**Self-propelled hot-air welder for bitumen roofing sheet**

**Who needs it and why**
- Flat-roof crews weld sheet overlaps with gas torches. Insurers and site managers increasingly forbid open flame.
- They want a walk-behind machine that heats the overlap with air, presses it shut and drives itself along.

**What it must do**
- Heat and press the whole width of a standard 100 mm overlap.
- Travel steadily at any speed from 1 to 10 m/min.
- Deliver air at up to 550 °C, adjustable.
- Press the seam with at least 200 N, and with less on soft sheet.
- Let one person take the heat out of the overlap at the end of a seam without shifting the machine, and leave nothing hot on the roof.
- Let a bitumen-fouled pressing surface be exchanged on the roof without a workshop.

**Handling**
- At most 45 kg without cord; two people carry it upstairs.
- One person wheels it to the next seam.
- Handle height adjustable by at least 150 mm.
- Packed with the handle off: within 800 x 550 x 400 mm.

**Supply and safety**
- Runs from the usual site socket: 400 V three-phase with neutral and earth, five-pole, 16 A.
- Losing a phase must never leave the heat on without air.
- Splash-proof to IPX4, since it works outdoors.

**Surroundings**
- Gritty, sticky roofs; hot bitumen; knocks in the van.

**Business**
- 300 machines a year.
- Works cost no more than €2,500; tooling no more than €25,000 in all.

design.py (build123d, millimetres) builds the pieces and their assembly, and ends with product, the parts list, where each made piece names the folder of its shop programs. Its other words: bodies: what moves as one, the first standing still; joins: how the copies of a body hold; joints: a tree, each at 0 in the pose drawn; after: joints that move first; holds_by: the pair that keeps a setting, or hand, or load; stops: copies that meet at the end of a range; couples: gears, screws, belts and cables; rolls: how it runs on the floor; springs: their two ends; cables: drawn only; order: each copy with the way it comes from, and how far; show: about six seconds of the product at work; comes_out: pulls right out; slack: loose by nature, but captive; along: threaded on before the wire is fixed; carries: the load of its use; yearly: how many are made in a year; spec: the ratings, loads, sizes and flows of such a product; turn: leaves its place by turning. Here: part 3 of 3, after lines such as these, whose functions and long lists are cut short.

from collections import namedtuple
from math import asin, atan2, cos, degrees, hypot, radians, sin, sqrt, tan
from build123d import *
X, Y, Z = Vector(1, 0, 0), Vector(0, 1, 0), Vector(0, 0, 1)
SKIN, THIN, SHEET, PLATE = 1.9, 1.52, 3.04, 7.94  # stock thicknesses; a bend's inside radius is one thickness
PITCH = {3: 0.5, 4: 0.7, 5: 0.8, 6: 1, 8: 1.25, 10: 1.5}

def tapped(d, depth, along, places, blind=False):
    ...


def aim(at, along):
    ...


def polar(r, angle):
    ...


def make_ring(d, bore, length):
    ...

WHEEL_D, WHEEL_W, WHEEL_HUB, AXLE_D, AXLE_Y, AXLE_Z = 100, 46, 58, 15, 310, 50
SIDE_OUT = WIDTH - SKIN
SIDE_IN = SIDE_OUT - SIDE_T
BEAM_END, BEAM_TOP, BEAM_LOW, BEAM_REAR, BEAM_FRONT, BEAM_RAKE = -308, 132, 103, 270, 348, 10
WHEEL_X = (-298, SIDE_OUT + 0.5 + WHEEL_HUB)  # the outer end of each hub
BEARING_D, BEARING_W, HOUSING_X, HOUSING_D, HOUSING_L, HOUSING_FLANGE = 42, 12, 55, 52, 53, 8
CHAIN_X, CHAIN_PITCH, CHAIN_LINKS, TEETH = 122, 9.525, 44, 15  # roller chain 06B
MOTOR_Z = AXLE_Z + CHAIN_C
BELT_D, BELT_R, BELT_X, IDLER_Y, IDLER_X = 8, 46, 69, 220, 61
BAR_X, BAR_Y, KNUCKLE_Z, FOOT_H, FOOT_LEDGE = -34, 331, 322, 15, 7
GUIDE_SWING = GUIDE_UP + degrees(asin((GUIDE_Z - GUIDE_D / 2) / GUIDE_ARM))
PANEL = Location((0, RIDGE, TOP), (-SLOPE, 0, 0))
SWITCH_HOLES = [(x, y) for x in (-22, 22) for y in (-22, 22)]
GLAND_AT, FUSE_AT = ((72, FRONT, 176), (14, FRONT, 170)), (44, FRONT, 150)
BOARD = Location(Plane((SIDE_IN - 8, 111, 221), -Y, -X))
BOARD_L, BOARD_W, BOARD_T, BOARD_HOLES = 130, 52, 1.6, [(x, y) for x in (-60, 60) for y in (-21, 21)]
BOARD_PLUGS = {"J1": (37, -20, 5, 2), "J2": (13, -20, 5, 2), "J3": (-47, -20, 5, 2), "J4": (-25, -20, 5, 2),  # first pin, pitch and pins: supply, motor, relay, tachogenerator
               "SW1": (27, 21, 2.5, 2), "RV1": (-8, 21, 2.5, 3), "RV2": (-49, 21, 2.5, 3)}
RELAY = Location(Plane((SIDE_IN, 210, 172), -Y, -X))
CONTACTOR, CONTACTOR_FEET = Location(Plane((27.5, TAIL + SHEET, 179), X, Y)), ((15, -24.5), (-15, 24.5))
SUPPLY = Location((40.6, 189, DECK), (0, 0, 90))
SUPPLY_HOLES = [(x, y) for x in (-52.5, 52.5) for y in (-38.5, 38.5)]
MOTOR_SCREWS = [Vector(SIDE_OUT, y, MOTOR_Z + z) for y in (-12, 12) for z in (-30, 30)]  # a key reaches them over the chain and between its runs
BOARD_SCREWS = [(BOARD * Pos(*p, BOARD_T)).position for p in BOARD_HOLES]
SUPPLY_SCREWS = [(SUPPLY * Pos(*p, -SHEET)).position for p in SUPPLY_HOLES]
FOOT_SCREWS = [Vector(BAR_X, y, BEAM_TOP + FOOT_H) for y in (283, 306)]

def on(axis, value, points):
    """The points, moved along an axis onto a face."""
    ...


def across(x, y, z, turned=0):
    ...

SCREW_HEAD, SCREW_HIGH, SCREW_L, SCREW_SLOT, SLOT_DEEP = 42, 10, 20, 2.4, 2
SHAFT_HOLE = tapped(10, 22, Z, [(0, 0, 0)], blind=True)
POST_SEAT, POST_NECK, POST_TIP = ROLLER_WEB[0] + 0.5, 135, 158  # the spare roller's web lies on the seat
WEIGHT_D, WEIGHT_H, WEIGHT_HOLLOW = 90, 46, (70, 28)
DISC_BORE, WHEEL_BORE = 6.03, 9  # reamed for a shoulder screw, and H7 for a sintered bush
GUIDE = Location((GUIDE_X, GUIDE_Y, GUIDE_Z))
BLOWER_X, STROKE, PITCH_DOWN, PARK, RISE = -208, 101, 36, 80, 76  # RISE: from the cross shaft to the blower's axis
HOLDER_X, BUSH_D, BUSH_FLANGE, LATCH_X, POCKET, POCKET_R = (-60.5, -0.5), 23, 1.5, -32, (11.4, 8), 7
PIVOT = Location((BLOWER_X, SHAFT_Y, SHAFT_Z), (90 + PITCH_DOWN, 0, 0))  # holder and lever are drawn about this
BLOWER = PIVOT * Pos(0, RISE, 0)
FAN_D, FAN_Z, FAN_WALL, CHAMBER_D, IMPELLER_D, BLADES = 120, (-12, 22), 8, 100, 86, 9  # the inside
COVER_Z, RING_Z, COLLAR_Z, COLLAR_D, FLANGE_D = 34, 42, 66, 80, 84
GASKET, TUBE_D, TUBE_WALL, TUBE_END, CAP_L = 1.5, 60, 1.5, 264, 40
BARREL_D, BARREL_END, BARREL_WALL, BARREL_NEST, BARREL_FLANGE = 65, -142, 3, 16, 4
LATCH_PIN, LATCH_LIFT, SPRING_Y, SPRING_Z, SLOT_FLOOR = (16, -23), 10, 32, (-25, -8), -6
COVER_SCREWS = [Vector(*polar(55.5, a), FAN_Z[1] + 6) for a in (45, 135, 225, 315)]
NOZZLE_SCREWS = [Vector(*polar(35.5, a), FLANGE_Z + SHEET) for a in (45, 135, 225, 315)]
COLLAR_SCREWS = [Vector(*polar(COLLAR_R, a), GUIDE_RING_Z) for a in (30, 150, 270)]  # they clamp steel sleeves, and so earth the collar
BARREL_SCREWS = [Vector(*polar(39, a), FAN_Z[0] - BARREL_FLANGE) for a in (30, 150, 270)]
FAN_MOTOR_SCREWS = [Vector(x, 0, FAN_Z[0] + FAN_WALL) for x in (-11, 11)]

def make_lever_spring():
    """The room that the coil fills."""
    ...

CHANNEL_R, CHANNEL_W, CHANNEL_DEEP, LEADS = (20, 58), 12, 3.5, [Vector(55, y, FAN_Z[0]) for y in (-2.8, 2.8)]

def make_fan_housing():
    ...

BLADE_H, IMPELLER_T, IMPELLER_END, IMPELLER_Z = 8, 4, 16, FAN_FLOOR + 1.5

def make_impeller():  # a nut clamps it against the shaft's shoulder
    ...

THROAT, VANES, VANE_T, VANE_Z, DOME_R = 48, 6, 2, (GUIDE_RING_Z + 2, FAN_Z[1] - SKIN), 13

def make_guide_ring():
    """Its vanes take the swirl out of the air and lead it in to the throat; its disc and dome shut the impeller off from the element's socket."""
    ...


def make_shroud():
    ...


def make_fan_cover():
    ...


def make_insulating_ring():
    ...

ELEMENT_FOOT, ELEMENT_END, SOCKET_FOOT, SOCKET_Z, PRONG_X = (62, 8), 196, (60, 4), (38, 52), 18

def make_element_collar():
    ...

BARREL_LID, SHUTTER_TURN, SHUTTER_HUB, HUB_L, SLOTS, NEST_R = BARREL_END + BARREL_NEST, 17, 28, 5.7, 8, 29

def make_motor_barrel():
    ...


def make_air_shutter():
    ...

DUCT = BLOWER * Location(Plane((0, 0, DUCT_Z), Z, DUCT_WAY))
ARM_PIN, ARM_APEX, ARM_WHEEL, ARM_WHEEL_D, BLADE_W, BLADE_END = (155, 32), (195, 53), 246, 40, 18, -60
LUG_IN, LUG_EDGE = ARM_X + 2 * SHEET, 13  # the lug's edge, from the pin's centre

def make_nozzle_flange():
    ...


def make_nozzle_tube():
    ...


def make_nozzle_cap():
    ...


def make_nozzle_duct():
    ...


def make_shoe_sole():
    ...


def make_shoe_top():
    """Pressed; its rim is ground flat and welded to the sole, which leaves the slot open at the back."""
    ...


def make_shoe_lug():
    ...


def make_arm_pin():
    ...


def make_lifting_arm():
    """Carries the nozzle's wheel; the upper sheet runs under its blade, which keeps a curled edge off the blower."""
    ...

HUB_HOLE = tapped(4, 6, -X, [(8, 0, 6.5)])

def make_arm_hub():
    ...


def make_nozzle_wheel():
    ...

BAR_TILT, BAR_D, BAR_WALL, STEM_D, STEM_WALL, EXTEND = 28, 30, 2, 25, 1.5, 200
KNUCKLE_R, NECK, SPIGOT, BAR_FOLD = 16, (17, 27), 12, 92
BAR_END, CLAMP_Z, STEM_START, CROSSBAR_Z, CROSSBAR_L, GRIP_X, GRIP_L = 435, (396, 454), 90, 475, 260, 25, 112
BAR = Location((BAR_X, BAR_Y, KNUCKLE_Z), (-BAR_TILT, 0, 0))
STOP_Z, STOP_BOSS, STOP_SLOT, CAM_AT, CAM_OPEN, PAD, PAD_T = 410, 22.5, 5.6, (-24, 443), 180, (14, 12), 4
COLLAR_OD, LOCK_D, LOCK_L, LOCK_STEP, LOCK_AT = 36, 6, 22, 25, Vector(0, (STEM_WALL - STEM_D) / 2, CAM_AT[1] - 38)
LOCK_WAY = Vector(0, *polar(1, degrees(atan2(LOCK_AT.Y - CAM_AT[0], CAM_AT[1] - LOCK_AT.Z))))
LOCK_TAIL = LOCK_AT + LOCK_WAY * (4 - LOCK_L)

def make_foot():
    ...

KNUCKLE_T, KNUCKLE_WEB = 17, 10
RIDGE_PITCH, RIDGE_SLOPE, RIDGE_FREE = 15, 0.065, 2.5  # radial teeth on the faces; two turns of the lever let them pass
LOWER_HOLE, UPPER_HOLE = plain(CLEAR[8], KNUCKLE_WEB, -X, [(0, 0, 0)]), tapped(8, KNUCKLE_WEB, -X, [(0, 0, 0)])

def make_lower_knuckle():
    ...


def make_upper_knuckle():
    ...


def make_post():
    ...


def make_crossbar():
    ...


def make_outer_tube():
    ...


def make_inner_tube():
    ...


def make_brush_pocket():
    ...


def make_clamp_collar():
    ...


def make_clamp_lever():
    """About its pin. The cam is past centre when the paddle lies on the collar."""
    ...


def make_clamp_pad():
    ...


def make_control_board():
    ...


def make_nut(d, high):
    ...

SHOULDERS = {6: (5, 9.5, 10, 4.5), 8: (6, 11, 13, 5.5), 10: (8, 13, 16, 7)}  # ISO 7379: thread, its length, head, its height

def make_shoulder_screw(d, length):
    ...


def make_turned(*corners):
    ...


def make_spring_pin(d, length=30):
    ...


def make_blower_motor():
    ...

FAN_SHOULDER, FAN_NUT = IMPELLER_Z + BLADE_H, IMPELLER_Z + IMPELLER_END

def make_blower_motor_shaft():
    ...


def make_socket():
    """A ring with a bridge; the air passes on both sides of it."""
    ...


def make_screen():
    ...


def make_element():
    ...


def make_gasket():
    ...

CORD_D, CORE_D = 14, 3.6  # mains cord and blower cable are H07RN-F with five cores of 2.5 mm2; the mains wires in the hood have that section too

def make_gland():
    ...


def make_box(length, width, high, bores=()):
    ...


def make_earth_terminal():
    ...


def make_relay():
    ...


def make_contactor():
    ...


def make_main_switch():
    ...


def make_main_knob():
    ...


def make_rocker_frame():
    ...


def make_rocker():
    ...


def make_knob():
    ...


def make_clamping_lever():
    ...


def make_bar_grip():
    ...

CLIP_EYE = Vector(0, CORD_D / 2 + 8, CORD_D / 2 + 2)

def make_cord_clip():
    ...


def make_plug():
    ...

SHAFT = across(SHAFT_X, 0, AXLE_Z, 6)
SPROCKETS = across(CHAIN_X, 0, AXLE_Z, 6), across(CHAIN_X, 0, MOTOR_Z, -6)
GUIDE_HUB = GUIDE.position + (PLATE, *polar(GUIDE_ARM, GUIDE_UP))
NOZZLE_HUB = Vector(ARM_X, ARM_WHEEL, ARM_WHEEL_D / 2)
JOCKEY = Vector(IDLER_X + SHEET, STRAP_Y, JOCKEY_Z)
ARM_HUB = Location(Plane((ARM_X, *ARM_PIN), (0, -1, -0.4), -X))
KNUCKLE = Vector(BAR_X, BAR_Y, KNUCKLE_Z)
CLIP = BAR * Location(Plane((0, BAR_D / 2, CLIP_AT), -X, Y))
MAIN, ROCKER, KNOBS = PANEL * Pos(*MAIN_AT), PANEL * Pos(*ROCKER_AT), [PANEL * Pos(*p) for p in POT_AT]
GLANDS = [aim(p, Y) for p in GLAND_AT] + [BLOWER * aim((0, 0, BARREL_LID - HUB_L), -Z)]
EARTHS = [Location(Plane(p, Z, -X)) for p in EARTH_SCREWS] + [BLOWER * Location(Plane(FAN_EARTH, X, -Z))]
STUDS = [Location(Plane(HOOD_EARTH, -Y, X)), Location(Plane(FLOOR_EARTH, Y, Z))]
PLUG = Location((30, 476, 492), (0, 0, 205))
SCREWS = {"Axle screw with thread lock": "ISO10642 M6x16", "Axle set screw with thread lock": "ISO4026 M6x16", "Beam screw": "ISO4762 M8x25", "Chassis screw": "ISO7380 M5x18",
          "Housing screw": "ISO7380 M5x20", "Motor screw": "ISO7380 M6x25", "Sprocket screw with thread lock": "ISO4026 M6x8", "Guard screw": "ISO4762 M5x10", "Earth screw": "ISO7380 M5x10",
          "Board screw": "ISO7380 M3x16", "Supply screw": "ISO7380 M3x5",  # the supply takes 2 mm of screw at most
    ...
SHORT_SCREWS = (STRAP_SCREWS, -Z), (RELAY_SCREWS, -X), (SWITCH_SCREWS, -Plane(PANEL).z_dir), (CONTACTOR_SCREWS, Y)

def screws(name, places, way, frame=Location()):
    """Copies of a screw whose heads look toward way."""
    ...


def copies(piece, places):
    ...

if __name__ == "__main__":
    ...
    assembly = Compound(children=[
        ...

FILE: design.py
        PIVOT * Pos(LATCH_X, SPRING_Y, SPRING_Z[0]) * make_lever_spring(),  # Lever spring-1
        BLOWER * make_fan_housing(),  # Fan housing-1
        BLOWER * Pos(0, 0, FAN_Z[0]) * make_blower_motor(),  # Blower motor-1
        BLOWER * make_blower_motor_shaft(),  # Blower motor shaft-1
        *screws("Fan motor screw with thread lock", FAN_MOTOR_SCREWS, Z, BLOWER),  # Fan motor screw with thread lock
        BLOWER * Pos(0, 0, IMPELLER_Z) * make_impeller(),  # Impeller-1
        BLOWER * Pos(0, 0, FAN_NUT) * make_nut(6, 5.2),  # Impeller nut with thread lock-1
        BLOWER * make_guide_ring(),  # Guide ring-1
        BLOWER * Pos(0, 0, VANE_Z[1]) * make_shroud(),  # Shroud-1
        BLOWER * make_fan_cover(),  # Fan cover-1
        BLOWER * make_motor_barrel(),  # Motor barrel-1

        *screws("Blower screw with thread lock", COVER_SCREWS, Z, BLOWER) + screws("Blower screw with thread lock", BARREL_SCREWS, -Z, BLOWER),  # Blower screw with thread lock
        BLOWER * Pos(0, 0, BARREL_LID + BARREL_WALL) * make_screen(),  # Inlet screen-1
        BLOWER * make_air_shutter(),  # Air shutter-1
        BLOWER * Pos(0, 0, BARREL_LID - (BARREL_WALL + HUB_L) / 2 - 2) * make_ring(34, 28.5, 4),  # Friction ring-1
        BLOWER * make_insulating_ring(),  # Insulating ring-1
        *copies(make_ring(6, 4.3, RING_Z - COVER_Z), [BLOWER * Pos(p) for p in on(Z, COVER_Z, COLLAR_SCREWS)]),  # Collar sleeve
        BLOWER * make_socket(),  # Element socket-1
        BLOWER * make_element_collar(),  # Element collar-1
        *screws("Collar screw", COLLAR_SCREWS, -Z, BLOWER),  # Collar screw
        BLOWER * make_element(),  # Heating element-1
        BLOWER * Pos(0, 0, COLLAR_Z) * make_ring(56, 52, ELEMENT_END - 6 - COLLAR_Z),  # Mica tube-1
        BLOWER * Pos(0, 0, COLLAR_Z) * make_gasket(),  # Flange gasket-1
        BLOWER * make_nozzle_flange(),  # Nozzle flange-1
        *copies(make_ring(7, 4.1, 1.2), [BLOWER * Pos(p) for p in NOZZLE_SCREWS]),  # Nozzle washer
        *screws("Nozzle screw", [p + Z * 1.2 for p in NOZZLE_SCREWS], Z, BLOWER),  # Nozzle screw
        BLOWER * make_nozzle_tube(),  # Nozzle tube-1
        BLOWER * Pos(0, 0, TUBE_END) * make_nozzle_cap(),  # Nozzle cap-1
        DUCT * make_nozzle_duct(),  # Nozzle duct-1
        Location() * make_shoe_top(),  # Shoe top-1
        Location() * make_shoe_sole(),  # Shoe sole-1
        Location() * make_shoe_lug(),  # Shoe lug-1
        aim((LUG_IN, *ARM_PIN), -X) * make_arm_pin(),  # Arm pin-1
        Location() * make_lifting_arm(),  # Lifting arm-1
        ARM_HUB * make_arm_hub(),  # Arm hub-1
        *screws("Arm screw", [HUB_HOLE[0].at + X * 2], X, ARM_HUB),  # Arm screw
        aim(NOZZLE_HUB - X * 9.85, X) * make_nozzle_wheel(),  # Nozzle wheel-1
        aim(NOZZLE_HUB - X * 9.85, X) * make_ring(WHEEL_BORE + 0.03, 6.04, 8),  # Wheel bush-1
        aim(NOZZLE_HUB, -X) * make_shoulder_screw(6, 10),  # Nozzle wheel screw-1
        *copies(make_nut(5, 4.7), [aim(JOCKEY - X * SHEET, -X), aim(NOZZLE_HUB + X * SHEET, X), CLIP * Pos(0, 0, 2), *[at * Pos(0, 0, 1.6) for at in STUDS]]),  # Nut
        Pos(BAR_X, BAR_Y, BEAM_TOP) * make_foot(),  # Foot-1
        *screws("Foot screw", FOOT_SCREWS, Z),  # Foot screw
        Pos(BAR_X, BAR_Y, BEAM_TOP + FOOT_H) * make_post(),  # Post-1
        Location(KNUCKLE, (0, 180, 0)) * make_lower_knuckle(),  # Lower knuckle-1
        BAR * make_upper_knuckle(),  # Upper knuckle-1
        *screws("Knuckle screw with thread lock", [KNUCKLE - X * KNUCKLE_WEB], -X),  # Knuckle screw with thread lock

        across(*KNUCKLE + X * KNUCKLE_WEB, 15) * make_clamping_lever(),  # Clamping lever-1
        BAR * make_outer_tube(),  # Outer tube-1
        BAR * make_brush_pocket(),  # Brush pocket-1
        CLIP * make_ring(5, 0, 10),  # Clip stud-1
        CLIP * make_cord_clip(),  # Cord clip-1
        BAR * make_clamp_collar(),  # Clamp collar-1
        BAR * across(STOP_BOSS, 0, STOP_Z) * make_turned((2.5, -7), (3, -7), (3, 0), (2.5, 0)),  # Collar insert-1
        *screws("Stop screw", [(STOP_BOSS, 0, STOP_Z)], X, BAR),  # Stop screw
        BAR * Location(Plane((0, 0.5 - STEM_D / 2, CAM_AT[1]), X, -Y)) * make_clamp_pad(),  # Clamp pad-1
        BAR * Pos(0, *CAM_AT) * make_clamp_lever(),  # Clamp lever-1
        BAR * across(-15, *CAM_AT) * make_spring_pin(4),  # Clamp pin-1
        BAR * aim(LOCK_TAIL, LOCK_WAY) * make_spring_pin(LOCK_D, LOCK_L),  # Lock pin-1
        BAR * make_inner_tube(),  # Inner tube-1
        BAR * across(-CROSSBAR_L / 2, 0, CROSSBAR_Z) * make_crossbar(),  # Crossbar-1
        *copies(make_bar_grip(), [BAR * aim(way * GRIP_X + Z * CROSSBAR_Z, way) for way in (-X, X)]),  # Grip
        BOARD * make_control_board(),  # Control board-1
        *copies(make_ring(6, 3.2, 8), [BOARD * Pos(*p, -8) for p in BOARD_HOLES]),  # Board spacer
        *screws("Board screw", BOARD_SCREWS, -X),  # Board screw
        RELAY * make_relay(),  # Solid state relay-1
        CONTACTOR * make_contactor(),  # Contactor-1
        SUPPLY * make_box(129, 97, 30, tapped(3, 3, Z, SUPPLY_HOLES)),  # Power supply-1
        *screws("Supply screw", SUPPLY_SCREWS, -Z),  # Supply screw
        *[s for places, way in SHORT_SCREWS for s in screws("Short screw with thread lock", places, way)],  # Short screw with thread lock

        *copies(make_earth_terminal(), EARTHS + STUDS),  # Earth terminal
        *copies(make_ring(10, 5.3, 0.6), [at * Pos(0, 0, 1) for at in EARTHS + STUDS]),  # Earth washer
        *[s for at in EARTHS for s in screws("Earth screw", [Z * 1.6], Z, at)],  # Earth screw
        *copies(make_ring(5, 0, 10), STUDS),  # Earth stud
        MAIN * make_main_switch(),  # Main switch-1
        MAIN * Rot(0, 0, 180) * make_main_knob(),  # Main switch knob-1
        ROCKER * make_rocker_frame(),  # Drive switch-1
        ROCKER * make_rocker(),  # Drive switch rocker-1
        *copies(make_turned((0, -8.5), (8.25, -8.5), (8.25, 0), (3.5, 0), (3.5, 5.5), (3.02, 5.5), (3.02, -4), (0, -4)), [k * Pos(0, 0, -SKIN) for k in KNOBS]),  # Potentiometer
        *copies(make_ring(6, 0, 22 + SKIN), [k * Pos(0, 0, -SKIN - 4) for k in KNOBS]),  # Potentiometer shaft
        *copies(make_nut(7, 2.5), KNOBS),  # Potentiometer nut
        KNOBS[0] * make_knob(),  # Speed knob-1
        KNOBS[1] * make_knob(),  # Heat knob-1
        aim(FUSE_AT, Y) * make_turned((0, -30), (5, -30), (5, -10), (6, -10), (6, 0), (7.5, 0), (7.5, 10, 1), (0, 10)),  # Fuse holder-1
        aim(FUSE_AT, -Y) * Pos(0, 0, SKIN) * make_nut(12, 3),  # Fuse holder nut-1
        GLANDS[0] * make_gland(),  # Mains gland-1
        *copies(make_gland(), GLANDS[1:]),  # Blower gland
        *copies(make_nut(20, 4), [g * aim((0, 0, -wall), -Z) for g, wall in zip(GLANDS, (SKIN, SKIN, HUB_L + BARREL_WALL + 1))]),  # Gland nut
        PLUG * make_plug(),  # Plug-1
        PLUG * make_turned((CORD_D / 2, 0), (18, 0, 5), (19, -28), (27, -52), (CORD_D / 2, -52)),  # Plug back-1
    ])


# ---------------------------------------------------------------- the product
STAINLESS, ALUMINIUM, STEEL = "stainless steel 304", "aluminium 6061-T6", "steel DC01"
GREEN, BLACK = "#0a8f4a paint", "black paint"
MADE = {  # material, finish: pieces
    ("aluminium A356", "aluminium"): "Beam, Outer bracket",
    (ALUMINIUM, "aluminium"): "Inner bracket, Tool holder, Fan housing, Fan cover, Element collar, Impeller, Guide ring, Idler, Bearing housing, Guide block",
    (ALUMINIUM, BLACK): "Side plate",
    (STEEL, GREEN): "Hood, Hood side, Hood lip, Chain guard",
    (STEEL, BLACK): "Floor, Rear wall, Heat shield, Pot wall, Pot floor",
    ("mild steel S235", BLACK): "Ballast post",
    (STAINLESS, "stainless steel"): "Belt strap, Guide arm, Locking lever, Shroud, Nozzle flange, Nozzle tube, Nozzle cap, Nozzle duct, Shoe top, Shoe sole, Shoe lug, "
                                    "Arm pin, Lifting arm, Arm hub, Foot, Post, Lower knuckle, Upper knuckle, Outer tube, Inner tube, Crossbar, Brush pocket, Lever spring",
    ("stainless steel 303", "stainless steel"): "Pressure roller, Weight, Drive shaft, Bearing spacer, Axle, Axle washer, Cross shaft, Stop sleeve, Guide disc, Nozzle wheel",
    ("stainless steel 420", "stainless steel"): "Scraper",
    ("brass C360", "brass"): "Roller screw, Belt roller",
    ("phenolic laminate", "black plastic"): "Insulating ring",
    ("PA6-GF30 V0", "#0a8f4a plastic"): "Motor barrel",
    ("PA12", "black plastic"): "Air shutter, Clamp collar, Clamp lever",
    ("rubber EPDM", "black rubber"): "Clamp pad",
    ("FR4", "green plastic"): "Control board"}


def thread(male, d, start, end, pitch=None):
    return {"male": male, "d": d, "pitch": pitch or PITCH[d], "from": start, "to": end}


def nuts(bores):
    return [thread(False, b.d, b.at, b.at + b.along * b.thread) for b in bores]


def unit(name, finish, material, grams, *threads):
    return {"bought": name, "finish": finish, "material": material, "grams": grams, "threads": list(threads)}


def shoulder(d, length):
    size, tail = SHOULDERS[d][:2]
    return unit(f"shoulder screw {d} x {length}, M{size}, ISO 7379, 12.9", "blackened steel", "alloy steel 12.9", round(d * d * (length + 17) / 160), thread(True, size, (0, 0, 0), (0, 0, -tail)))


WHEEL = "transport wheel 100 x 46, bore 15, two sealed ball bearings, grey silicone tyre"
GEAR_MOTOR = "worm gear motor 24 V 70 W, 80:1, 38 rpm, 10 N m, shaft 15, with tachogenerator 7 V per 1000 rpm and interference filter"
FAN_MOTOR, ELEMENT = "universal blower motor 230 V 120 W, 18000 rpm, shaft 8 with M6 end, with interference filter", "plug-in ceramic heating element 400 V 6000 W with thermal cut-out and mica tube"
MAIN_SWITCH, DRIVE_SWITCH = "rotary main switch 400 V 25 A, 4-pole, 0-1, plate 56 x 56", "splash-proof rocker switch 16 A, cut-out 30.2 x 22.2"
POTENTIOMETER, CEE = "rotary potentiometer 16 mm, 100k linear, 6 mm shaft, M7, shaft and bush sealed", "five-pole CEE mains plug 400 V 16 A"
GLAND_THREAD, FUSE = thread(True, 20, (0, 0, -1), (0, 0, -14), 1.5), "panel fuse holder 5 x 20 with slow fuse 2 A 250 V"
BOUGHT = {
    **{name: {"bought": size, "finish": "stainless steel"} for name, size in {
        **SCREWS, "Nut": "ISO4032 M5", "Grip nut": "ISO4035 M8", "Motor washer": "ISO7089 M6", "Wave washer": "DIN137 M8", "Lever pin": "ISO2338 5x16",
        "Heel nut": "ISO4035 M5", "Impeller nut with thread lock": "ISO4032 M6"}.items()},
    "Shield screw with thread lock": {"bought": SCREWS["Shield screw with thread lock"], "finish": "black zinc flake"},
    "Collar insert": {"bought": "INSERT M5x7"}, "Small clinch nut": {"bought": "CLINCH M4"}, "Large clinch nut": {"bought": "CLINCH M5"},
    "Friction ring": unit("EPDM foam washer 28.5 x 34 x 4", "black rubber", "foam", 0.3),
    "Clamp pin": unit("slotted spring pin ISO 8752 4 x 30, heavy duty", "stainless steel", "stainless spring steel", 1.8),
    "Beam pin": unit("slotted spring pin ISO 8752 6 x 30, heavy duty", "stainless steel", "stainless spring steel", 4),
    "Lock pin": unit("slotted spring pin ISO 8752 6 x 22, heavy duty", "stainless steel", "stainless spring steel", 3),
    "Shield spacer": unit("aluminium round spacer M4 x 5, plain, outside 8", "aluminium", "aluminium", 0.5),
    "Collar sleeve": unit("stainless round spacer M4 x 8, plain, outside 6", "stainless steel", STAINLESS, 0.9),
    "Nozzle washer": unit("spring lock washer M4, DIN 7980, square section, 4.1 x 7 x 1.2", "stainless steel", "stainless spring steel", 0.2),
    "Inlet screen": unit("filter mesh disc 56 x 20, woven polyamide, mesh 0.5", "black plastic", "nylon", 1),
    "Element socket": unit("ceramic socket for a plug-in heating element, two spring contacts 400 V 20 A", "white ceramic", "ceramic", 30),
    "Bearing outer ring": {"bought": "BEARING 6004"}, "Bearing inner ring": {"bought": "BEARING 6004"},  # sealed, 6004-2RS
    "Weld nut": unit("hexagon weld nut DIN 929 M8", "steel", "mild steel", 5, thread(False, 8, (0, 0, -0.8), (0, 0, 6.5))),
    "Clip stud": unit("weld stud M5 x 10", "stainless steel", STAINLESS, 2, thread(True, 5, (0, 0, 1), (0, 0, 10))),
    "Earth stud": unit("weld stud M5 x 10, coppered steel", "copper", "mild steel", 2, thread(True, 5, (0, 0, 1), (0, 0, 10))),
    "Support washer": unit("shim ring DIN 988 8 x 14 x 1.4", "stainless steel", STAINLESS, 1),  # picked to suit the arm's plate
    "Guard spacer": unit("male-female hexagon standoff M5 x 40 + 8, 8 across flats, brass", "nickel", "brass", 18, thread(True, 5, (0, 0, 0), (0, 0, -8)), thread(False, 5, (0, 0, 40), (0, 0, 30))),
    "Board spacer": unit("round spacer M3 x 8, bore 3.2, outside 6, nylon", "white plastic", "nylon", 0.2),
    "Idler screw with thread lock": shoulder(10, 30), "Guide pivot with thread lock": shoulder(8, 10), "Guide disc screw with thread lock": shoulder(6, 20), "Belt roller screw": shoulder(6, 12), "Nozzle wheel screw": shoulder(6, 10),
    "Circlip": unit("shaft circlip DIN 471 20 x 1.2", "blackened steel", "spring steel", 1.3),
    "Roller key": unit("parallel key DIN6885 A 6 x 6 x 32, steel C45", "steel", "steel C45", 9), "Sprocket key": unit("parallel key DIN6885 A 6 x 6 x 20, steel C45", "steel", "steel C45", 5),
    "Idler bush": unit("sintered bronze bush 10 x 14 x 10", "bronze", "sintered bronze", 5), "Wheel bush": unit("sintered bronze bush 6 x 9 x 8", "bronze", "sintered bronze", 2),
    "Holder bush": unit("flanged composite bush 20 x 23 x 16.5, flange 30", "bronze", "steel strip with sintered bronze and PTFE lining", 16),
    "Wheel centre": unit(WHEEL, "aluminium", "aluminium", 520), "Wheel tyre": unit(WHEEL, "#8f9ba5 rubber", "silicone", 70), "Wheel bearings": unit(WHEEL, "blackened steel", "bearing steel", 160),
    "Roller sprocket": unit("sprocket 06B-1, 15 teeth, bore 20, keyway 6", "steel", "steel C45", 141, thread(False, 6, (0, 17, 12.5), (0, 10, 12.5))),
    "Motor sprocket": unit("sprocket 06B-1, 15 teeth, bore 15, keyway 5", "steel", "steel C45", 168, thread(False, 6, (0, 17, 12.5), (0, 7.5, 12.5))),
    "Chain": unit("roller chain 06B-1, simplex, 44 pitches", "grey steel", "steel", 172),
    "Sealing belt": unit("silicone round belt 8 mm, endless, 690 long", "#14503c rubber", "silicone", 40),
    "Gear motor": unit(GEAR_MOTOR, "grey steel", "steel", 1850, *nuts(tapped(6, 14, -X, [p - (SIDE_OUT, 0, MOTOR_Z) for p in MOTOR_SCREWS]))),
    "Gear motor shaft": unit(GEAR_MOTOR, "steel", "steel", 110),
    "Blower motor": unit(FAN_MOTOR, "grey steel", "steel", 450, *nuts(tapped(4, 9, -Z, on(Z, 0, FAN_MOTOR_SCREWS)))),
    "Blower motor shaft": unit(FAN_MOTOR, "steel", "steel", 18, thread(True, 6, (0, 0, FAN_NUT - 1), (0, 0, FAN_NUT + 6.5))),
    "Heating element": unit(ELEMENT, "white ceramic", "ceramic", 380), "Mica tube": unit(ELEMENT, "#c9a45c plastic", "mica", 60),
    "Flange gasket": unit("mica flange gasket 84 x 57 x 1.5", "#d8c49a plastic", "mica", 9),
    "Beam grip": unit("bridge handle, 120 between holes, 46 high, for M6 screws from the front, rated 600 N", "black plastic", "PA6-GF30", 90),
    "Carrying grip": unit("T-grip 92 with stud M8, rated 600 N", "black plastic", "PA6-GF30", 50, thread(True, 8, (0, 0, 4), (0, 0, -14))),
    "Clamping lever": unit("adjustable clamping lever, tapped M8, lever 63 mm", "black plastic", "zinc", 70, thread(False, 8, (0, 0, 0), (0, 0, 14))),
    "Grip": unit("fluted handle grip for 25 mm tube", "black rubber", "rubber EPDM", 55), "Cord clip": unit("cable clip 14 mm", "black plastic", "nylon", 3),
    "Contactor": unit("three-pole miniature contactor 20 A AC-1 at 400 V, coil 230 V AC, 45 x 58 x 57, with screw feet", "grey plastic", "PA6 V0", 180),  # two poles are used
    "Solid state relay": unit("solid state relay 40 A, 48 to 480 V AC, control 3 to 32 V DC", "white plastic", "aluminium base, potted", 103),
    "Power supply": unit("enclosed power supply 24 V 108 W, 4.5 A, 129 x 97 x 30, input 85 to 264 V AC", "aluminium", "aluminium", 340, *nuts(tapped(3, 3, Z, SUPPLY_HOLES))),
    "Earth terminal": unit("earth ring terminal M5", "tin", "copper", 0.8), "Earth washer": unit("serrated lock washer DIN 6798 A, M5", "zinc steel", "spring steel", 0.25),
    "Main switch": unit(MAIN_SWITCH, "#e8c020 plastic", "PA6 V0", 160, *nuts(tapped(4, 6.5, Z, SWITCH_HOLES))), "Main switch knob": unit(MAIN_SWITCH, "#d8231e plastic", "PA6", 20),
    "Drive switch": unit(DRIVE_SWITCH, "black plastic", "PA6 V0", 16), "Drive switch rocker": unit(DRIVE_SWITCH, "grey plastic", "PA6 V0", 3),
    "Potentiometer": unit(POTENTIOMETER, "zinc steel", "zinc steel", 7, thread(True, 7, (0, 0, 1), (0, 0, 5.5), 0.75)), "Potentiometer shaft": unit(POTENTIOMETER, "aluminium", "aluminium", 2),
    "Potentiometer nut": unit("panel nut M7 x 0.75", "nickel", "brass", 1, thread(False, 7, (0, 0, 0), (0, 0, 2.5), 0.75)),
    "Speed knob": unit("push-on control knob, knurled 6 mm bore, black", "black plastic", "PA6", 3), "Heat knob": unit("push-on control knob, knurled 6 mm bore, red", "#d8231e plastic", "PA6", 3),
    "Fuse holder": unit(FUSE, "black plastic", "PA6 V0", 8, thread(True, 12, (0, 0, -1), (0, 0, -10), 1)),
    "Fuse holder nut": unit("panel nut M12 x 1", "black plastic", "nylon", 1, thread(False, 12, (0, 0, 0), (0, 0, 3), 1)),
    "Mains gland": unit("brass cable gland M20 x 1.5 with flange, cable 10 to 14 mm", "nickel", "brass", 40, GLAND_THREAD),
    "Blower gland": unit("nylon cable gland M20 x 1.5 with flange, cable 10 to 14 mm", "black plastic", "nylon", 10, GLAND_THREAD),
    "Gland nut": unit("gland locknut M20 x 1.5", "nickel", "brass", 6, thread(False, 20, (0, 0, 0), (0, 0, 4), 1.5)),
    "Plug": unit(CEE, "#c8201e plastic", "PA6", 130), "Plug back": unit(CEE, "#d5d5d2 plastic", "PA6", 40)}
PIECES = {name: {"folder": name.lower().replace(" ", "_"), "material": material, "finish": finish} for (material, finish), names in MADE.items() for name in names.split(", ")}
PIECES["Roller screw"]["threads"] = [thread(True, 10, (0, 0, -3), (0, 0, -SCREW_L))]
PIECES["Ballast post"]["threads"] = [thread(True, 10, (0, 0, POST_TIP), (0, 0, POST_NECK + 3))]
PIECES["Drive shaft"]["threads"] = nuts(SHAFT_HOLE)
PIECES["Weight"]["threads"] = [thread(False, 10, (0, 0, WEIGHT_HOLLOW[1]), (0, 0, WEIGHT_H))]
PIECES["Upper knuckle"]["threads"] = nuts(UPPER_HOLE)


def named(text):
    """ "Hood, Nut-2, Pot screw with thread lock-1..4" as a list of copies."""
    found = []
    for item in text.split(", "):
        name, _, numbers = item.partition("-")
        first, _, last = (numbers or "1").partition("..")
        found += [f"{name}-{k}" for k in range(int(first), int(last or first) + 1)]
    return found


def joined(how, *pairs):
    return [[*named(pair), how] for pair in pairs]


def put(text, way=None, travel=40, **more):
    return {"put": [text] if text[0] == "@" else named(text), **({"from": way, "travel": travel} if way else {}), **more}


def group(name, *steps):
    return {"group": name, "steps": list(steps)}


def hinge(name, parent, at, axis, limits=None, **more):
    return {"name": name, "type": "hinge", "on": parent, "moves": name, "at": at, "axis": axis, **({"range": limits} if limits else {}), **more}


def spot(frame, *at):
    return (frame * Pos(*at)).position


AIR, OVER, UP, AHEAD, NORMAL = Plane(BLOWER).z_dir, Plane(BLOWER).y_dir, Plane(BAR).z_dir, Plane(BAR).y_dir, Plane(PANEL).z_dir


def wire(colour, *points, d=CORE_D, body="frame"):
    ways = [Vector(b) - Vector(a) for a, b in zip((points[0], *points), (*points[1:], points[-1]))]
    return {"d": d, "finish": f"{colour} plastic", "through": [[body, p, way.normalized()] for p, way in zip(points, ways)]}


# The wires to the hood have a loop that lets it lift off
CORD, LOOP, INLET = [spot(g, 0, 0, -14) for g in GLANDS]
L1_IN, L2_IN, L3_IN, N_IN, N_OUT, L3_OUT, L2_OUT, L1_OUT = [spot(MAIN, *polar(16, a + 22.5), -48) for a in range(0, 360, 45)]
RELAY_IN, RELAY_OUT, RELAY_PLUS, RELAY_MINUS = [spot(RELAY, x, y, 23) for x in (-22, 22) for y in (-13, 13)]
(K_L1, K_L2, K_A1), (K_T1, K_T2, K_A2) = [[spot(CONTACTOR, x, y, 57) for x in (-15, -4, 7)] for y in (-15, 15)]
FORE, AFT = (20, 235, 160), (20, 60, 179)  # the way to the contactor, beside the gear motor
SUPPLY_N, SUPPLY_L, SUPPLY_PE, SUPPLY_MINUS, SUPPLY_PLUS = [spot(SUPPLY, 59, y, 30) for y in (30, 20, 10, -5, -15)]
FUSE_IN, FUSE_OUT = Vector(FUSE_AT) - Y * 30, Vector(FUSE_AT) - (0, 20, 5)
PE_CORD, PE_LOOP, PE_SUPPLY, PE_HOOD, PE_FLOOR, PE_BLOWER, HOOD_RING, FLOOR_RING = [spot(at, 12, 0, 1) for at in EARTHS + STUDS]
RIGHT, LEFT, MIDDLE = (60, 296, 160), (16, 296, 158), (50, 250, 152)  # where the wires are tied together
PINS = {name: [spot(BOARD, x + k * pitch, y, 7 if name[0] == "J" else BOARD_T) for k in range(count)] for name, (x, y, pitch, count) in BOARD_PLUGS.items()}
LEAD = (26, -102), (26, -60), (26, -17), (30, -10.3), (50, -10.3), (55, -5), (55, 18), (50, 23.7), (26, 23.7), (20, 29), (PRONG_X, SOCKET_Z[0])  # glass-sleeved, to the socket

WIRES = [
    *[wire(colour, CORD, RIGHT, pole) for colour, pole in (("brown", L1_IN), ("black", L2_IN), ("grey", L3_IN), ("blue", N_IN))], wire("green-yellow", CORD, (82, 310, 172), PE_CORD),
    wire("brown", L1_OUT, FORE, AFT, K_L1), wire("brown", K_T1, AFT, FORE, RELAY_IN), wire("brown", RELAY_OUT, MIDDLE, LEFT, LOOP),
    wire("black", L2_OUT, FORE, AFT, K_L2), wire("black", K_T2, AFT, FORE, LEFT, LOOP),
    wire("grey", FUSE_OUT, (30, 304, 143), LEFT, FORE, AFT, K_A1), wire("blue", N_OUT, FORE, AFT, K_A2),  # the contactor's coil, on the blower's supply
    wire("grey", L3_OUT, (48, 282, 156), FUSE_IN), wire("grey", FUSE_OUT, (36, 296, 141), SUPPLY_L), wire("grey", FUSE_OUT, (30, 304, 143), LEFT, LOOP),
    wire("blue", N_OUT, (18, 260, 155), SUPPLY_N), wire("blue", N_OUT, LEFT, LOOP),
    wire("green-yellow", PE_SUPPLY, (75, 272, 156), SUPPLY_PE), wire("green-yellow", PE_LOOP, (75, 288, 156), LEFT, LOOP),
    wire("green-yellow", PE_HOOD, (70, 262, 150), (10, 258, 152), HOOD_RING), wire("green-yellow", PE_FLOOR, (60, 252, 148), (20, 215, 146), (20, 124, 144), FLOOR_RING),
    *[wire(colour, start, (45, 215, 155), (45, 175, 198), (66, pin.Y, 198), pin, d=2) for colour, start, pin in zip(("red", "black"), (SUPPLY_PLUS, SUPPLY_MINUS), PINS["J1"])],
    *[wire(colour, (SIDE_IN - x, 166, MOTOR_Z - 22), (SIDE_IN - x, 170, 196), (68, pin.Y, 198), pin, d=2)
      for colour, x, pin in zip(("black", "red", "yellow", "white"), (44, 36, 28, 20), PINS["J2"] + PINS["J4"])],
    *[wire(colour, end, (64, 174, 192), pin, d=1.5) for colour, end, pin in zip(("red", "black"), (RELAY_PLUS, RELAY_MINUS), PINS["J3"])],
    *[wire("white", spot(at, 5 * k - 5, 0, -low), spot(at, 5 * k - 5, -20, -low - 6), pin - X * 12, pin, d=1.2)
      for name, at, low in (("SW1", ROCKER, 22), ("RV1", KNOBS[0], SKIN + 8.5), ("RV2", KNOBS[1], SKIN + 8.5)) for k, pin in enumerate(PINS[name])],
    *[wire(colour, INLET, spot(BLOWER, x, 0, FAN_Z[0] - 90), d=2, body="blower") for colour, x in (("grey", -10), ("blue", 10))],
    wire("green-yellow", INLET, spot(BLOWER, 10, -24, -102), spot(BLOWER, 12, -23.5, -40), PE_BLOWER, d=2.5, body="blower"),
    *[wire(colour, INLET, *[spot(BLOWER, r if z < 28 else side * r, hole.Y, z) for r, z in LEAD], d=2.5, body="blower") for colour, side, hole in zip(("brown", "black"), (-1, 1), LEADS)]]
product = {
    "name": "Automatic hot-air roofing welder", "yearly": 300, "pieces": {**PIECES, **BOUGHT},
    "bodies": {name: named(text) for name, text in {
        "frame": "Beam", "near wheel": "Wheel centre-1, Wheel tyre-1", "far wheel": "Wheel centre-2, Wheel tyre-2",
        "motor": "Gear motor shaft, Motor sprocket, Sprocket screw with thread lock-2", "idler": "Idler, Idler bush-1..2", "belt roller": "Belt roller",
        "roller": "Drive shaft, Bearing inner ring-1..2, Bearing spacer, Circlip, Roller key, Sprocket key, Pressure roller-1, Roller screw, Roller sprocket, Sprocket screw with thread lock-1",
        "guide arm": "Guide arm, Guide disc screw with thread lock", "guide disc": "Guide disc",
        "blower": "Tool holder, Holder bush-1..2, Holder screw-1..2, Heel screw, Heel nut, Lever pin, Lever spring, Fan housing, Blower motor, Fan motor screw with thread lock-1..2, Fan cover, "
                  "Guide ring, Shroud, Motor barrel, Inlet screen, Blower screw with thread lock-1..7, Collar sleeve-1..3, Element socket, Nozzle washer-1..4, "
                  "Earth terminal-6, Earth washer-6, Earth screw-6, Friction ring, Blower gland-2, Gland nut-3, Insulating ring, Element collar, Collar screw-1..3, Heating element, Mica tube, "
                  "Flange gasket, Nozzle flange, Nozzle screw-1..4, Nozzle tube, "
                  "Nozzle cap, Nozzle duct, Shoe top, Shoe sole, Shoe lug, Arm pin, Lifting arm, Arm hub, Arm screw, Nozzle wheel screw, Nut-2",
        "latch": "Locking lever", "fan": "Blower motor shaft, Impeller, Impeller nut with thread lock", "shutter": "Air shutter", "nozzle wheel": "Nozzle wheel, Wheel bush",
        "bar": "Outer tube, Upper knuckle, Knuckle screw with thread lock, Brush pocket, Clip stud, Cord clip, Nut-3, Clamp collar, Collar insert, Stop screw, Clamp pad, Clamp pin",
        "tilt lock": "Clamping lever", "plug": "Plug, Plug back", "clamp": "Clamp lever, Lock pin", "stem": "Inner tube, Crossbar, Grip-1..2",
        "main switch": "Main switch knob", "drive switch": "Drive switch rocker",
        "speed": "Potentiometer shaft-1, Speed knob", "heat": "Potentiometer shaft-2, Heat knob"}.items()},
    "joins": joined("weld", "Pot wall, Pot floor", "Ballast post, Pot floor", "Weld nut, Rear wall", "Hood, Hood side", "Hood, Hood lip", "Earth stud-1, Hood side", "Earth stud-2, Floor", "Nozzle flange, Nozzle tube",
                    "Nozzle tube, Nozzle cap", "Nozzle tube, Nozzle duct", "Nozzle duct, Shoe top",
                    "Shoe top, Shoe sole", "Shoe top, Shoe lug", "Shoe lug, Arm pin", "Lifting arm, Arm hub", "Foot, Post", "Post, Lower knuckle",
                    "Outer tube, Upper knuckle", "Outer tube, Brush pocket", "Outer tube, Clip stud", "Inner tube, Crossbar")  # TIG, but for the nut and the studs
    + joined("press", "Beam pin-1, Beam", "Beam pin-2, Beam", "Bearing outer ring-2, Bearing housing", "Bearing inner ring-1, Drive shaft", "Bearing inner ring-2, Drive shaft",
             "Wheel bush, Nozzle wheel", "Idler bush-1, Idler", "Idler bush-2, Idler", "Holder bush-1, Tool holder", "Holder bush-2, Tool holder", "Lever pin, Tool holder",
             "Lock pin, Clamp lever", "Clamp pin, Clamp collar", "Clamp pad, Clamp collar", "Collar insert, Clamp collar",  # the insert is melted in
             "Grip-1, Crossbar", "Grip-2, Crossbar", "Speed knob, Potentiometer shaft-1", "Heat knob, Potentiometer shaft-2")
    + joined("press", *[f"{size} clinch nut-{k}, {sheet}" for size, sheets in (("Small", ["Floor"] * 4 + ["Rear wall"] * 4 + ["Hood side"]), ("Large", ["Floor"] * 3 + ["Rear wall"] * 2 + ["Pot floor"] * 2))
                        for k, sheet in enumerate(sheets, 1)])
    + joined("snap", "Drive switch, Hood", "Circlip, Drive shaft"),

    "joints": [
        hinge("near wheel", "frame", (WHEEL_X[0], AXLE_Y, AXLE_Z), -X), hinge("far wheel", "frame", (WHEEL_X[1], AXLE_Y, AXLE_Z), -X),
        hinge("motor", "frame", (CHAIN_X, 0, MOTOR_Z), -X), hinge("roller", "frame", (HOUSING_X, 0, AXLE_Z), -X),
        hinge("idler", "frame", (BELT_X, IDLER_Y, AXLE_Z), -X), hinge("belt roller", "frame", JOCKEY, -X),
        hinge("guide arm", "frame", GUIDE.position, -X, [0, GUIDE_SWING], holds_by=named("Wave washer, Guide arm")), hinge("guide disc", "guide arm", GUIDE_HUB, -X),
        {"name": "blower", "type": "turn-slide", "on": "frame", "moves": "blower", "at": PIVOT.position, "axis": X, "range": {"slide": [0, STROKE], "turn": [-PARK, 0]},
         "after": {"latch": LATCH_LIFT}, "holds_by": named("Locking lever, Cross shaft")},
        hinge("latch", "blower", spot(PIVOT, LATCH_X, *LATCH_PIN), X, [0, LATCH_LIFT]), hinge("fan", "blower", BLOWER.position, AIR),
        hinge("shutter", "blower", spot(BLOWER, 0, 0, BARREL_LID), AIR, [0, SHUTTER_TURN], holds_by=named("Friction ring, Air shutter")), hinge("nozzle wheel", "blower", NOZZLE_HUB, -X),
        {"name": "bar", "type": "turn-slide", "on": "frame", "moves": "bar", "at": KNUCKLE, "axis": -X, "range": {"slide": [0, RIDGE_FREE], "turn": [-BAR_TILT - BAR_FOLD, 0]},
         "after": {"tilt lock": 360 * RIDGE_FREE / PITCH[8], "bar.slide": RIDGE_FREE}, "holds_by": named("Lower knuckle, Upper knuckle")},
        {"name": "tilt lock", "type": "screw", "on": "bar", "moves": "tilt lock", "at": KNUCKLE + X * KNUCKLE_WEB, "axis": X, "pitch": PITCH[8], "range": [0, 3000], "comes_out": True},
        {"name": "plug", "type": "ball", "on": "bar", "moves": "plug", "at": PLUG.position, "axis": Z, "slack": True},  # it dangles on its cord
        hinge("clamp", "bar", spot(BAR, 0, *CAM_AT), -X, [0, CAM_OPEN], holds_by=named("Clamp pad, Clamp lever")),
        {"name": "stem", "type": "slide", "on": "bar", "moves": "stem", "at": spot(BAR, 0, 0, BAR_END), "axis": UP, "range": [0, EXTEND], "after": {"clamp": 120},
         "holds_by": named("Clamp pad, Inner tube")},  # the pad bears the stem's weight at any height; the lock pin takes the user's load, every 25 mm
        hinge("main switch", "frame", MAIN.position, -NORMAL, [0, 90]), hinge("drive switch", "frame", spot(ROCKER, 0, 0, 4), X, [0, 16]),
        hinge("speed", "frame", KNOBS[0].position, -NORMAL, [0, 300]), hinge("heat", "frame", KNOBS[1].position, -NORMAL, [0, 300])],
    "stops": [{"joint": joint, "at": at, "between": named(pair)} for joint, at, pair in (
        ("blower.slide", 0, "Holder bush-1, Outer bracket"), ("blower.slide", STROKE, "Holder bush-2, Stop sleeve"),
        ("blower.turn", 0, "Heel screw, Beam"), ("blower.turn", -PARK, "Tool holder, Beam"),
        ("latch", 0, "Locking lever, Cross shaft"), ("latch", LATCH_LIFT, "Locking lever, Fan housing"), ("stem", 0, "Inner tube, Stop screw"), ("stem", EXTEND, "Inner tube, Stop screw"),
        ("bar.slide", 0, "Upper knuckle, Lower knuckle"), ("bar.slide", RIDGE_FREE, "Clamping lever, Lower knuckle"),
        ("bar.turn", 0, "Upper knuckle, Lower knuckle"), ("bar.turn", -BAR_TILT - BAR_FOLD, "Upper knuckle, Lower knuckle"),
        ("guide arm", 0, "Guide arm, Guide block"), ("guide arm", GUIDE_SWING, "Guide arm, Guide block"))],
    "couples": [{"follows": "roller", "drive": "motor", "between": named("Roller sprocket, Motor sprocket"), "belt": "Chain-1"},
                {"follows": "idler", "drive": "roller", "between": named("Idler, Pressure roller"), "belt": "Sealing belt-1"},
                {"follows": "belt roller", "drive": "roller", "between": named("Belt roller, Pressure roller"), "belt": "Sealing belt-1"}],
    "rolls": {"along": Y, "wheels": [["near wheel", "Wheel tyre-1"], ["far wheel", "Wheel tyre-2"], ["roller", "Pressure roller-1"], ["nozzle wheel", "Nozzle wheel-1"]], "driven_by": "roller"},
    "springs": [{"copy": "Lever spring-1", "from": ["blower", spot(PIVOT, LATCH_X, SPRING_Y, SPRING_Z[1])], "to": ["latch", spot(PIVOT, LATCH_X, SPRING_Y, SPRING_Z[0])]}],
    "cables": WIRES + [
        {"d": CORD_D, "finish": "black rubber", "through": [["frame", spot(GLANDS[0], 0, 0, -14), Y], ["frame", spot(GLANDS[0], 0, 0, 30), Y], ["frame", (-28, 430, 209), (-0.7, 0.55, 0.45)],
                                                        ["frame", (-130, 520, 432), (-0.05, 0.1, 1)], ["bar", spot(CLIP, *CLIP_EYE), X], ["plug", PLUG.position, -Z], ["plug", spot(PLUG, 0, 0, -52), -Z]]},
        {"d": CORD_D, "finish": "black rubber", "through": [["frame", spot(GLANDS[1], 0, 0, -14), Y], ["frame", spot(GLANDS[1], 0, 0, 22), Y], ["frame", (7, 390, 253), (-0.1, 0.3, 1)],
                                                        ["frame", (-125, 445, 386), (-1, 0.05, 0.1)], ["blower", spot(GLANDS[2], 0, 0, 22), AIR], ["blower", spot(GLANDS[2], 0, 0, -14), AIR]]}],
    "order": [
        put("Side plate"), put("Bearing housing", -X, 30), put("Housing screw-1..4", X),
        group("shaft", put("Drive shaft"), put("Bearing outer ring-1, Bearing inner ring-1", X, 100), put("Bearing spacer", X, 100)),
        put("Bearing outer ring-2, Bearing inner ring-2", X), put("@shaft", -X, 120),  # a sleeve backs the second bearing's inner ring
        put("Circlip", X), put("Roller key", Plane(SHAFT).x_dir, 10), put("Sprocket key", Plane(SHAFT).x_dir, 10),
        put("Roller sprocket", X), put("Sprocket screw with thread lock-1", Plane(SPROCKETS[0]).y_dir, 15),
        put("Beam", -X), put("Beam pin-1..2", X), put("Beam screw-1..3", X), put("Axle", -X, 470), put("Axle set screw with thread lock", -Z, 20),
        *[step for k, way in ((1, -X), (2, X)) for step in (put(f"Wheel centre-{k}, Wheel tyre-{k}, Wheel bearings-{k}", way, 60), put(f"Axle washer-{k}", way), put(f"Axle screw with thread lock-{k}", way))],
        group("floor", put("Floor"), put("Small clinch nut-1..2", X, 10), put("Small clinch nut-3..4", Z, 10), put("Large clinch nut-1..3", -X, 10),
              put("Earth stud-2", Z, 15), put("Earth terminal-8", Z, 15), put("Earth washer-8", Z, 15), put("Nut-5", Z, 15),
              put("Power supply", Z), put("Supply screw-1..4", -Z), put("Belt strap", -Z), put("Short screw with thread lock-1..2", -Z),
              put("Belt roller", X), put("Belt roller screw", X), put("Nut-1", -X)),
        put("@floor", -X, 120), put("Chassis screw-1..3", X),
        group("wall", put("Rear wall"), put("Weld nut", -Z, 15), put("Small clinch nut-5..6", X, 10), put("Small clinch nut-7..8", -Y, 10), put("Large clinch nut-4..5", -X, 10)),
        put("@wall", -X, 60), put("Chassis screw-4..5", X),
        put("Board spacer-1..4", -X), put("Control board", -X), put("Board screw-1..4", -X), put("Solid state relay", -X), put("Short screw with thread lock-3..4", -X),
        put("Earth terminal-1..5", -X), put("Earth washer-1..5", -X), put("Earth screw-1..5", -X),
        put("Gear motor, Gear motor shaft", -X, 120), put("Motor washer-1..4", X), put("Motor screw-1..4", X),
        put("Contactor", -X, 70), put("Short screw with thread lock-9..10", Y),
        put("Motor sprocket", X), put("Sprocket screw with thread lock-2", Plane(SPROCKETS[1]).y_dir, 15), put("Chain", in_place="wound"),  # closed by its connecting link
        group("hood", put("Hood"), put("Hood side", -X), put("Hood lip", X),
              put("Earth stud", X, 15), put("Small clinch nut-9", X, 10), put("Earth terminal-7", X, 15), put("Earth washer-7", X, 15), put("Nut-4", X, 15),
              put("Main switch, Main switch knob", NORMAL, 60), put("Short screw with thread lock-5..8", -NORMAL, 15), put("Drive switch, Drive switch rocker", NORMAL),
              put("Potentiometer-1, Potentiometer shaft-1", -NORMAL), put("Potentiometer-2, Potentiometer shaft-2", -NORMAL), put("Potentiometer nut-1..2", NORMAL), put("Speed knob, Heat knob", NORMAL),
              put("Mains gland, Blower gland-1, Fuse holder", Y), put("Gland nut-1..2", -Y, 15), put("Fuse holder nut", -Y, 30)),
        put("@hood", Z, 170), put("Cover screw with thread lock-1..3", X), put("Cover screw with thread lock-4..5", Y),
        put("Shield spacer-1..3", -X), put("Heat shield", -X), put("Shield screw with thread lock-1..3", -X),
        group("grip", put("Carrying grip"), put("Grip nut", -Z)), put("@grip", Z),
        put("Guard spacer-1..2", X), put("Chain guard", X, 50), put("Guard screw-1..2", X, 60),
        group("idler", put("Idler"), put("Idler bush-1", -X), put("Idler bush-2", X)), put("@idler", -X), put("Idler screw with thread lock", -X, 50),
        put("Pressure roller-1", -X, 100), put("Roller screw", -X, 50),
        put("Sealing belt", in_place="wound"),  # it hangs on the bearing housing before the roller goes on, and is then stretched into the grooves
        group("pot floor", put("Pot floor"), put("Large clinch nut-6..7", Z, 10)), group("pot", put("Pot wall"), put("@pot floor", -Z), put("Ballast post", Z)),
        put("@pot", -Y), put("Pot screw with thread lock-1..2", -X), put("Pot screw with thread lock-3..4", X),
        put("Scraper", -Y), put("Scraper screw with thread lock-1..2", -Z, 15), put("Pressure roller-2", Z, 160), put("Weight", Z),
        put("Beam grip", Y), put("Bracket screw-2..3", Y, 60),
        put("Guide block", Y), put("Guide screw-1..2", Y), put("Guide arm", Y), put("Wave washer", X), put("Support washer", X), put("Guide pivot with thread lock", X),
        put("Guide disc", X), put("Guide disc screw with thread lock", X),
        group("nozzle", put("Shoe sole"), put("Shoe top", Z), put("Shoe lug", Z), put("Arm pin", -X), put("Nozzle duct", Z),
              put("Nozzle tube", -Plane(DUCT).z_dir), put("Nozzle cap", AIR), put("Nozzle flange", -AIR)),
        group("wheel", put("Nozzle wheel"), put("Wheel bush", -X)), group("arm", put("Lifting arm"), put("Arm hub", -X), put("@wheel", -X), put("Nozzle wheel screw", -X), put("Nut-2", X)),
        group("barrel", put("Motor barrel"), put("Air shutter", -AIR), put("Friction ring", -AIR), put("Blower gland-2", -AIR), put("Inlet screen", AIR, 130), put("Gland nut-3", AIR, 130)),
        group("cover", put("Fan cover"), put("Insulating ring", AIR), put("Collar sleeve-1..3", AIR), put("Element socket", AIR), put("Element collar", AIR),
              put("Shroud", -AIR), put("Guide ring", -AIR), put("Collar screw-1..3", -AIR, 50)),
        group("holder", put("Tool holder"), put("Holder bush-1", -X), put("Holder bush-2", X), put("Heel nut", -Z), put("Heel screw", -Z)),
        group("blower", put("Fan housing"), put("Earth terminal-6", -AIR), put("Earth washer-6", -AIR), put("Earth screw-6", -AIR),
              put("Blower motor, Blower motor shaft", -AIR, 50), put("Fan motor screw with thread lock-1..2", AIR), put("Impeller", AIR), put("Impeller nut with thread lock", AIR),
              put("@cover", AIR), put("Blower screw with thread lock-1..4", AIR), put("@barrel", -AIR, 100), put("Blower screw with thread lock-5..7", -AIR, 15),
              put("Heating element, Mica tube", AIR), put("Flange gasket", AIR, 140), put("@nozzle", AIR, 140),
              put("Nozzle washer-1, Nozzle washer-4", path=[AIR * 5, X * 60]), put("Nozzle washer-2..3", path=[AIR * 5, X * -60]),
              put("Nozzle screw-1, Nozzle screw-4", path=[AIR * 17, X * 60]), put("Nozzle screw-2..3", path=[AIR * 17, X * -60]), put("@arm", -X, 180),
              put("Arm screw", Plane(ARM_HUB).x_dir, 10), put("@holder", -OVER), put("Holder screw-1..2", -OVER, 50), put("Cross shaft", -X, 240), put("Locking lever", Y),
              put("Lever pin", -X), put("Lever spring", -X, 20), put("Stop sleeve", X), put("Sleeve screw", Y), put("Inner bracket", X), put("Shaft screw", Y), put("Outer bracket", -X),
              put("Bracket set screw", Z, 15)),
        put("@blower", (0, -0.2, 1), 170), put("Bracket screw", Z), put("Mount screw-1..2", path=[Z * -45, Y * -80]),
        group("post", put("Foot"), put("Post", Z), put("Lower knuckle", Z)), put("@post", Z), put("Foot screw-1..2", Z),
        group("stem", put("Inner tube"), put("Crossbar", UP), put("Grip-1", -X, 120), put("Grip-2", X, 120)),
        group("lever", put("Clamp lever"), put("Lock pin", Plane(BAR * aim(LOCK_AT, LOCK_WAY)).z_dir)),
        group("bar", put("Outer tube"), put("Upper knuckle", -UP), put("Brush pocket", -AHEAD), put("Clip stud", AHEAD), put("Cord clip", AHEAD), put("Nut-3", AHEAD), put("Clamp collar", UP, 60),
              put("@stem", UP, 380), put("Collar insert", X), put("Stop screw", X), put("Clamp pad", -AHEAD), put("@lever", -Plane(BAR * aim(LOCK_AT, LOCK_WAY)).z_dir), put("Clamp pin", -X)),
        put("@bar", -X), put("Knuckle screw with thread lock", -X), put("Clamping lever", X), put("Plug, Plug back", Y)],
    "carries": [{"on": ["Grip-1", "Grip-2"], "newtons": 100, "way": Y}],
    # The blower draws its air past an open motor and bare coils, so the machine is IP20: it welds dry sheet only, on a 30 mA residual-current breaker, and is stored indoors
    "spec": {"volts": 400, "watts": 6200, "grams": 39000, "use": "outdoor", "ip": 20, "rpm": 18000, "hot": {"Heating element-1": 600},
             "loads": [{"on": "Carrying grip-1", "newtons": 600, "way": Z}, {"on": "Beam grip-1", "newtons": 600, "way": Z}, {"joint": "roller", "newton_metres": 10}],
             "flows": [{"of": "air", "bar": 0.03, "in": spot(BLOWER, *polar(22, 90), BARREL_LID + 10), "out": spot(DUCT, 0, 0, 60)}]},  # the air goes on through the shoe to its slot
    "show": [{"move": {"main switch": 90, "heat": 220, "guide arm": GUIDE_SWING, "latch": LATCH_LIFT}, "seconds": 0.8}, {"move": {"blower.slide": STROKE, "fan": 720}, "seconds": 1.1},
             {"move": {"latch": 0, "drive switch": 16, "speed": 120}, "seconds": 0.4}, {"move": {"motor": 420, "fan": 3600}, "seconds": 2.2, "steady": True},
             {"move": {"latch": LATCH_LIFT, "drive switch": 0}, "seconds": 0.3}, {"move": {"blower.slide": 0}, "seconds": 0.7}, {"move": {"blower.turn": -PARK}, "seconds": 0.8},
             {"move": {"latch": 0}, "seconds": 0.2}],
}
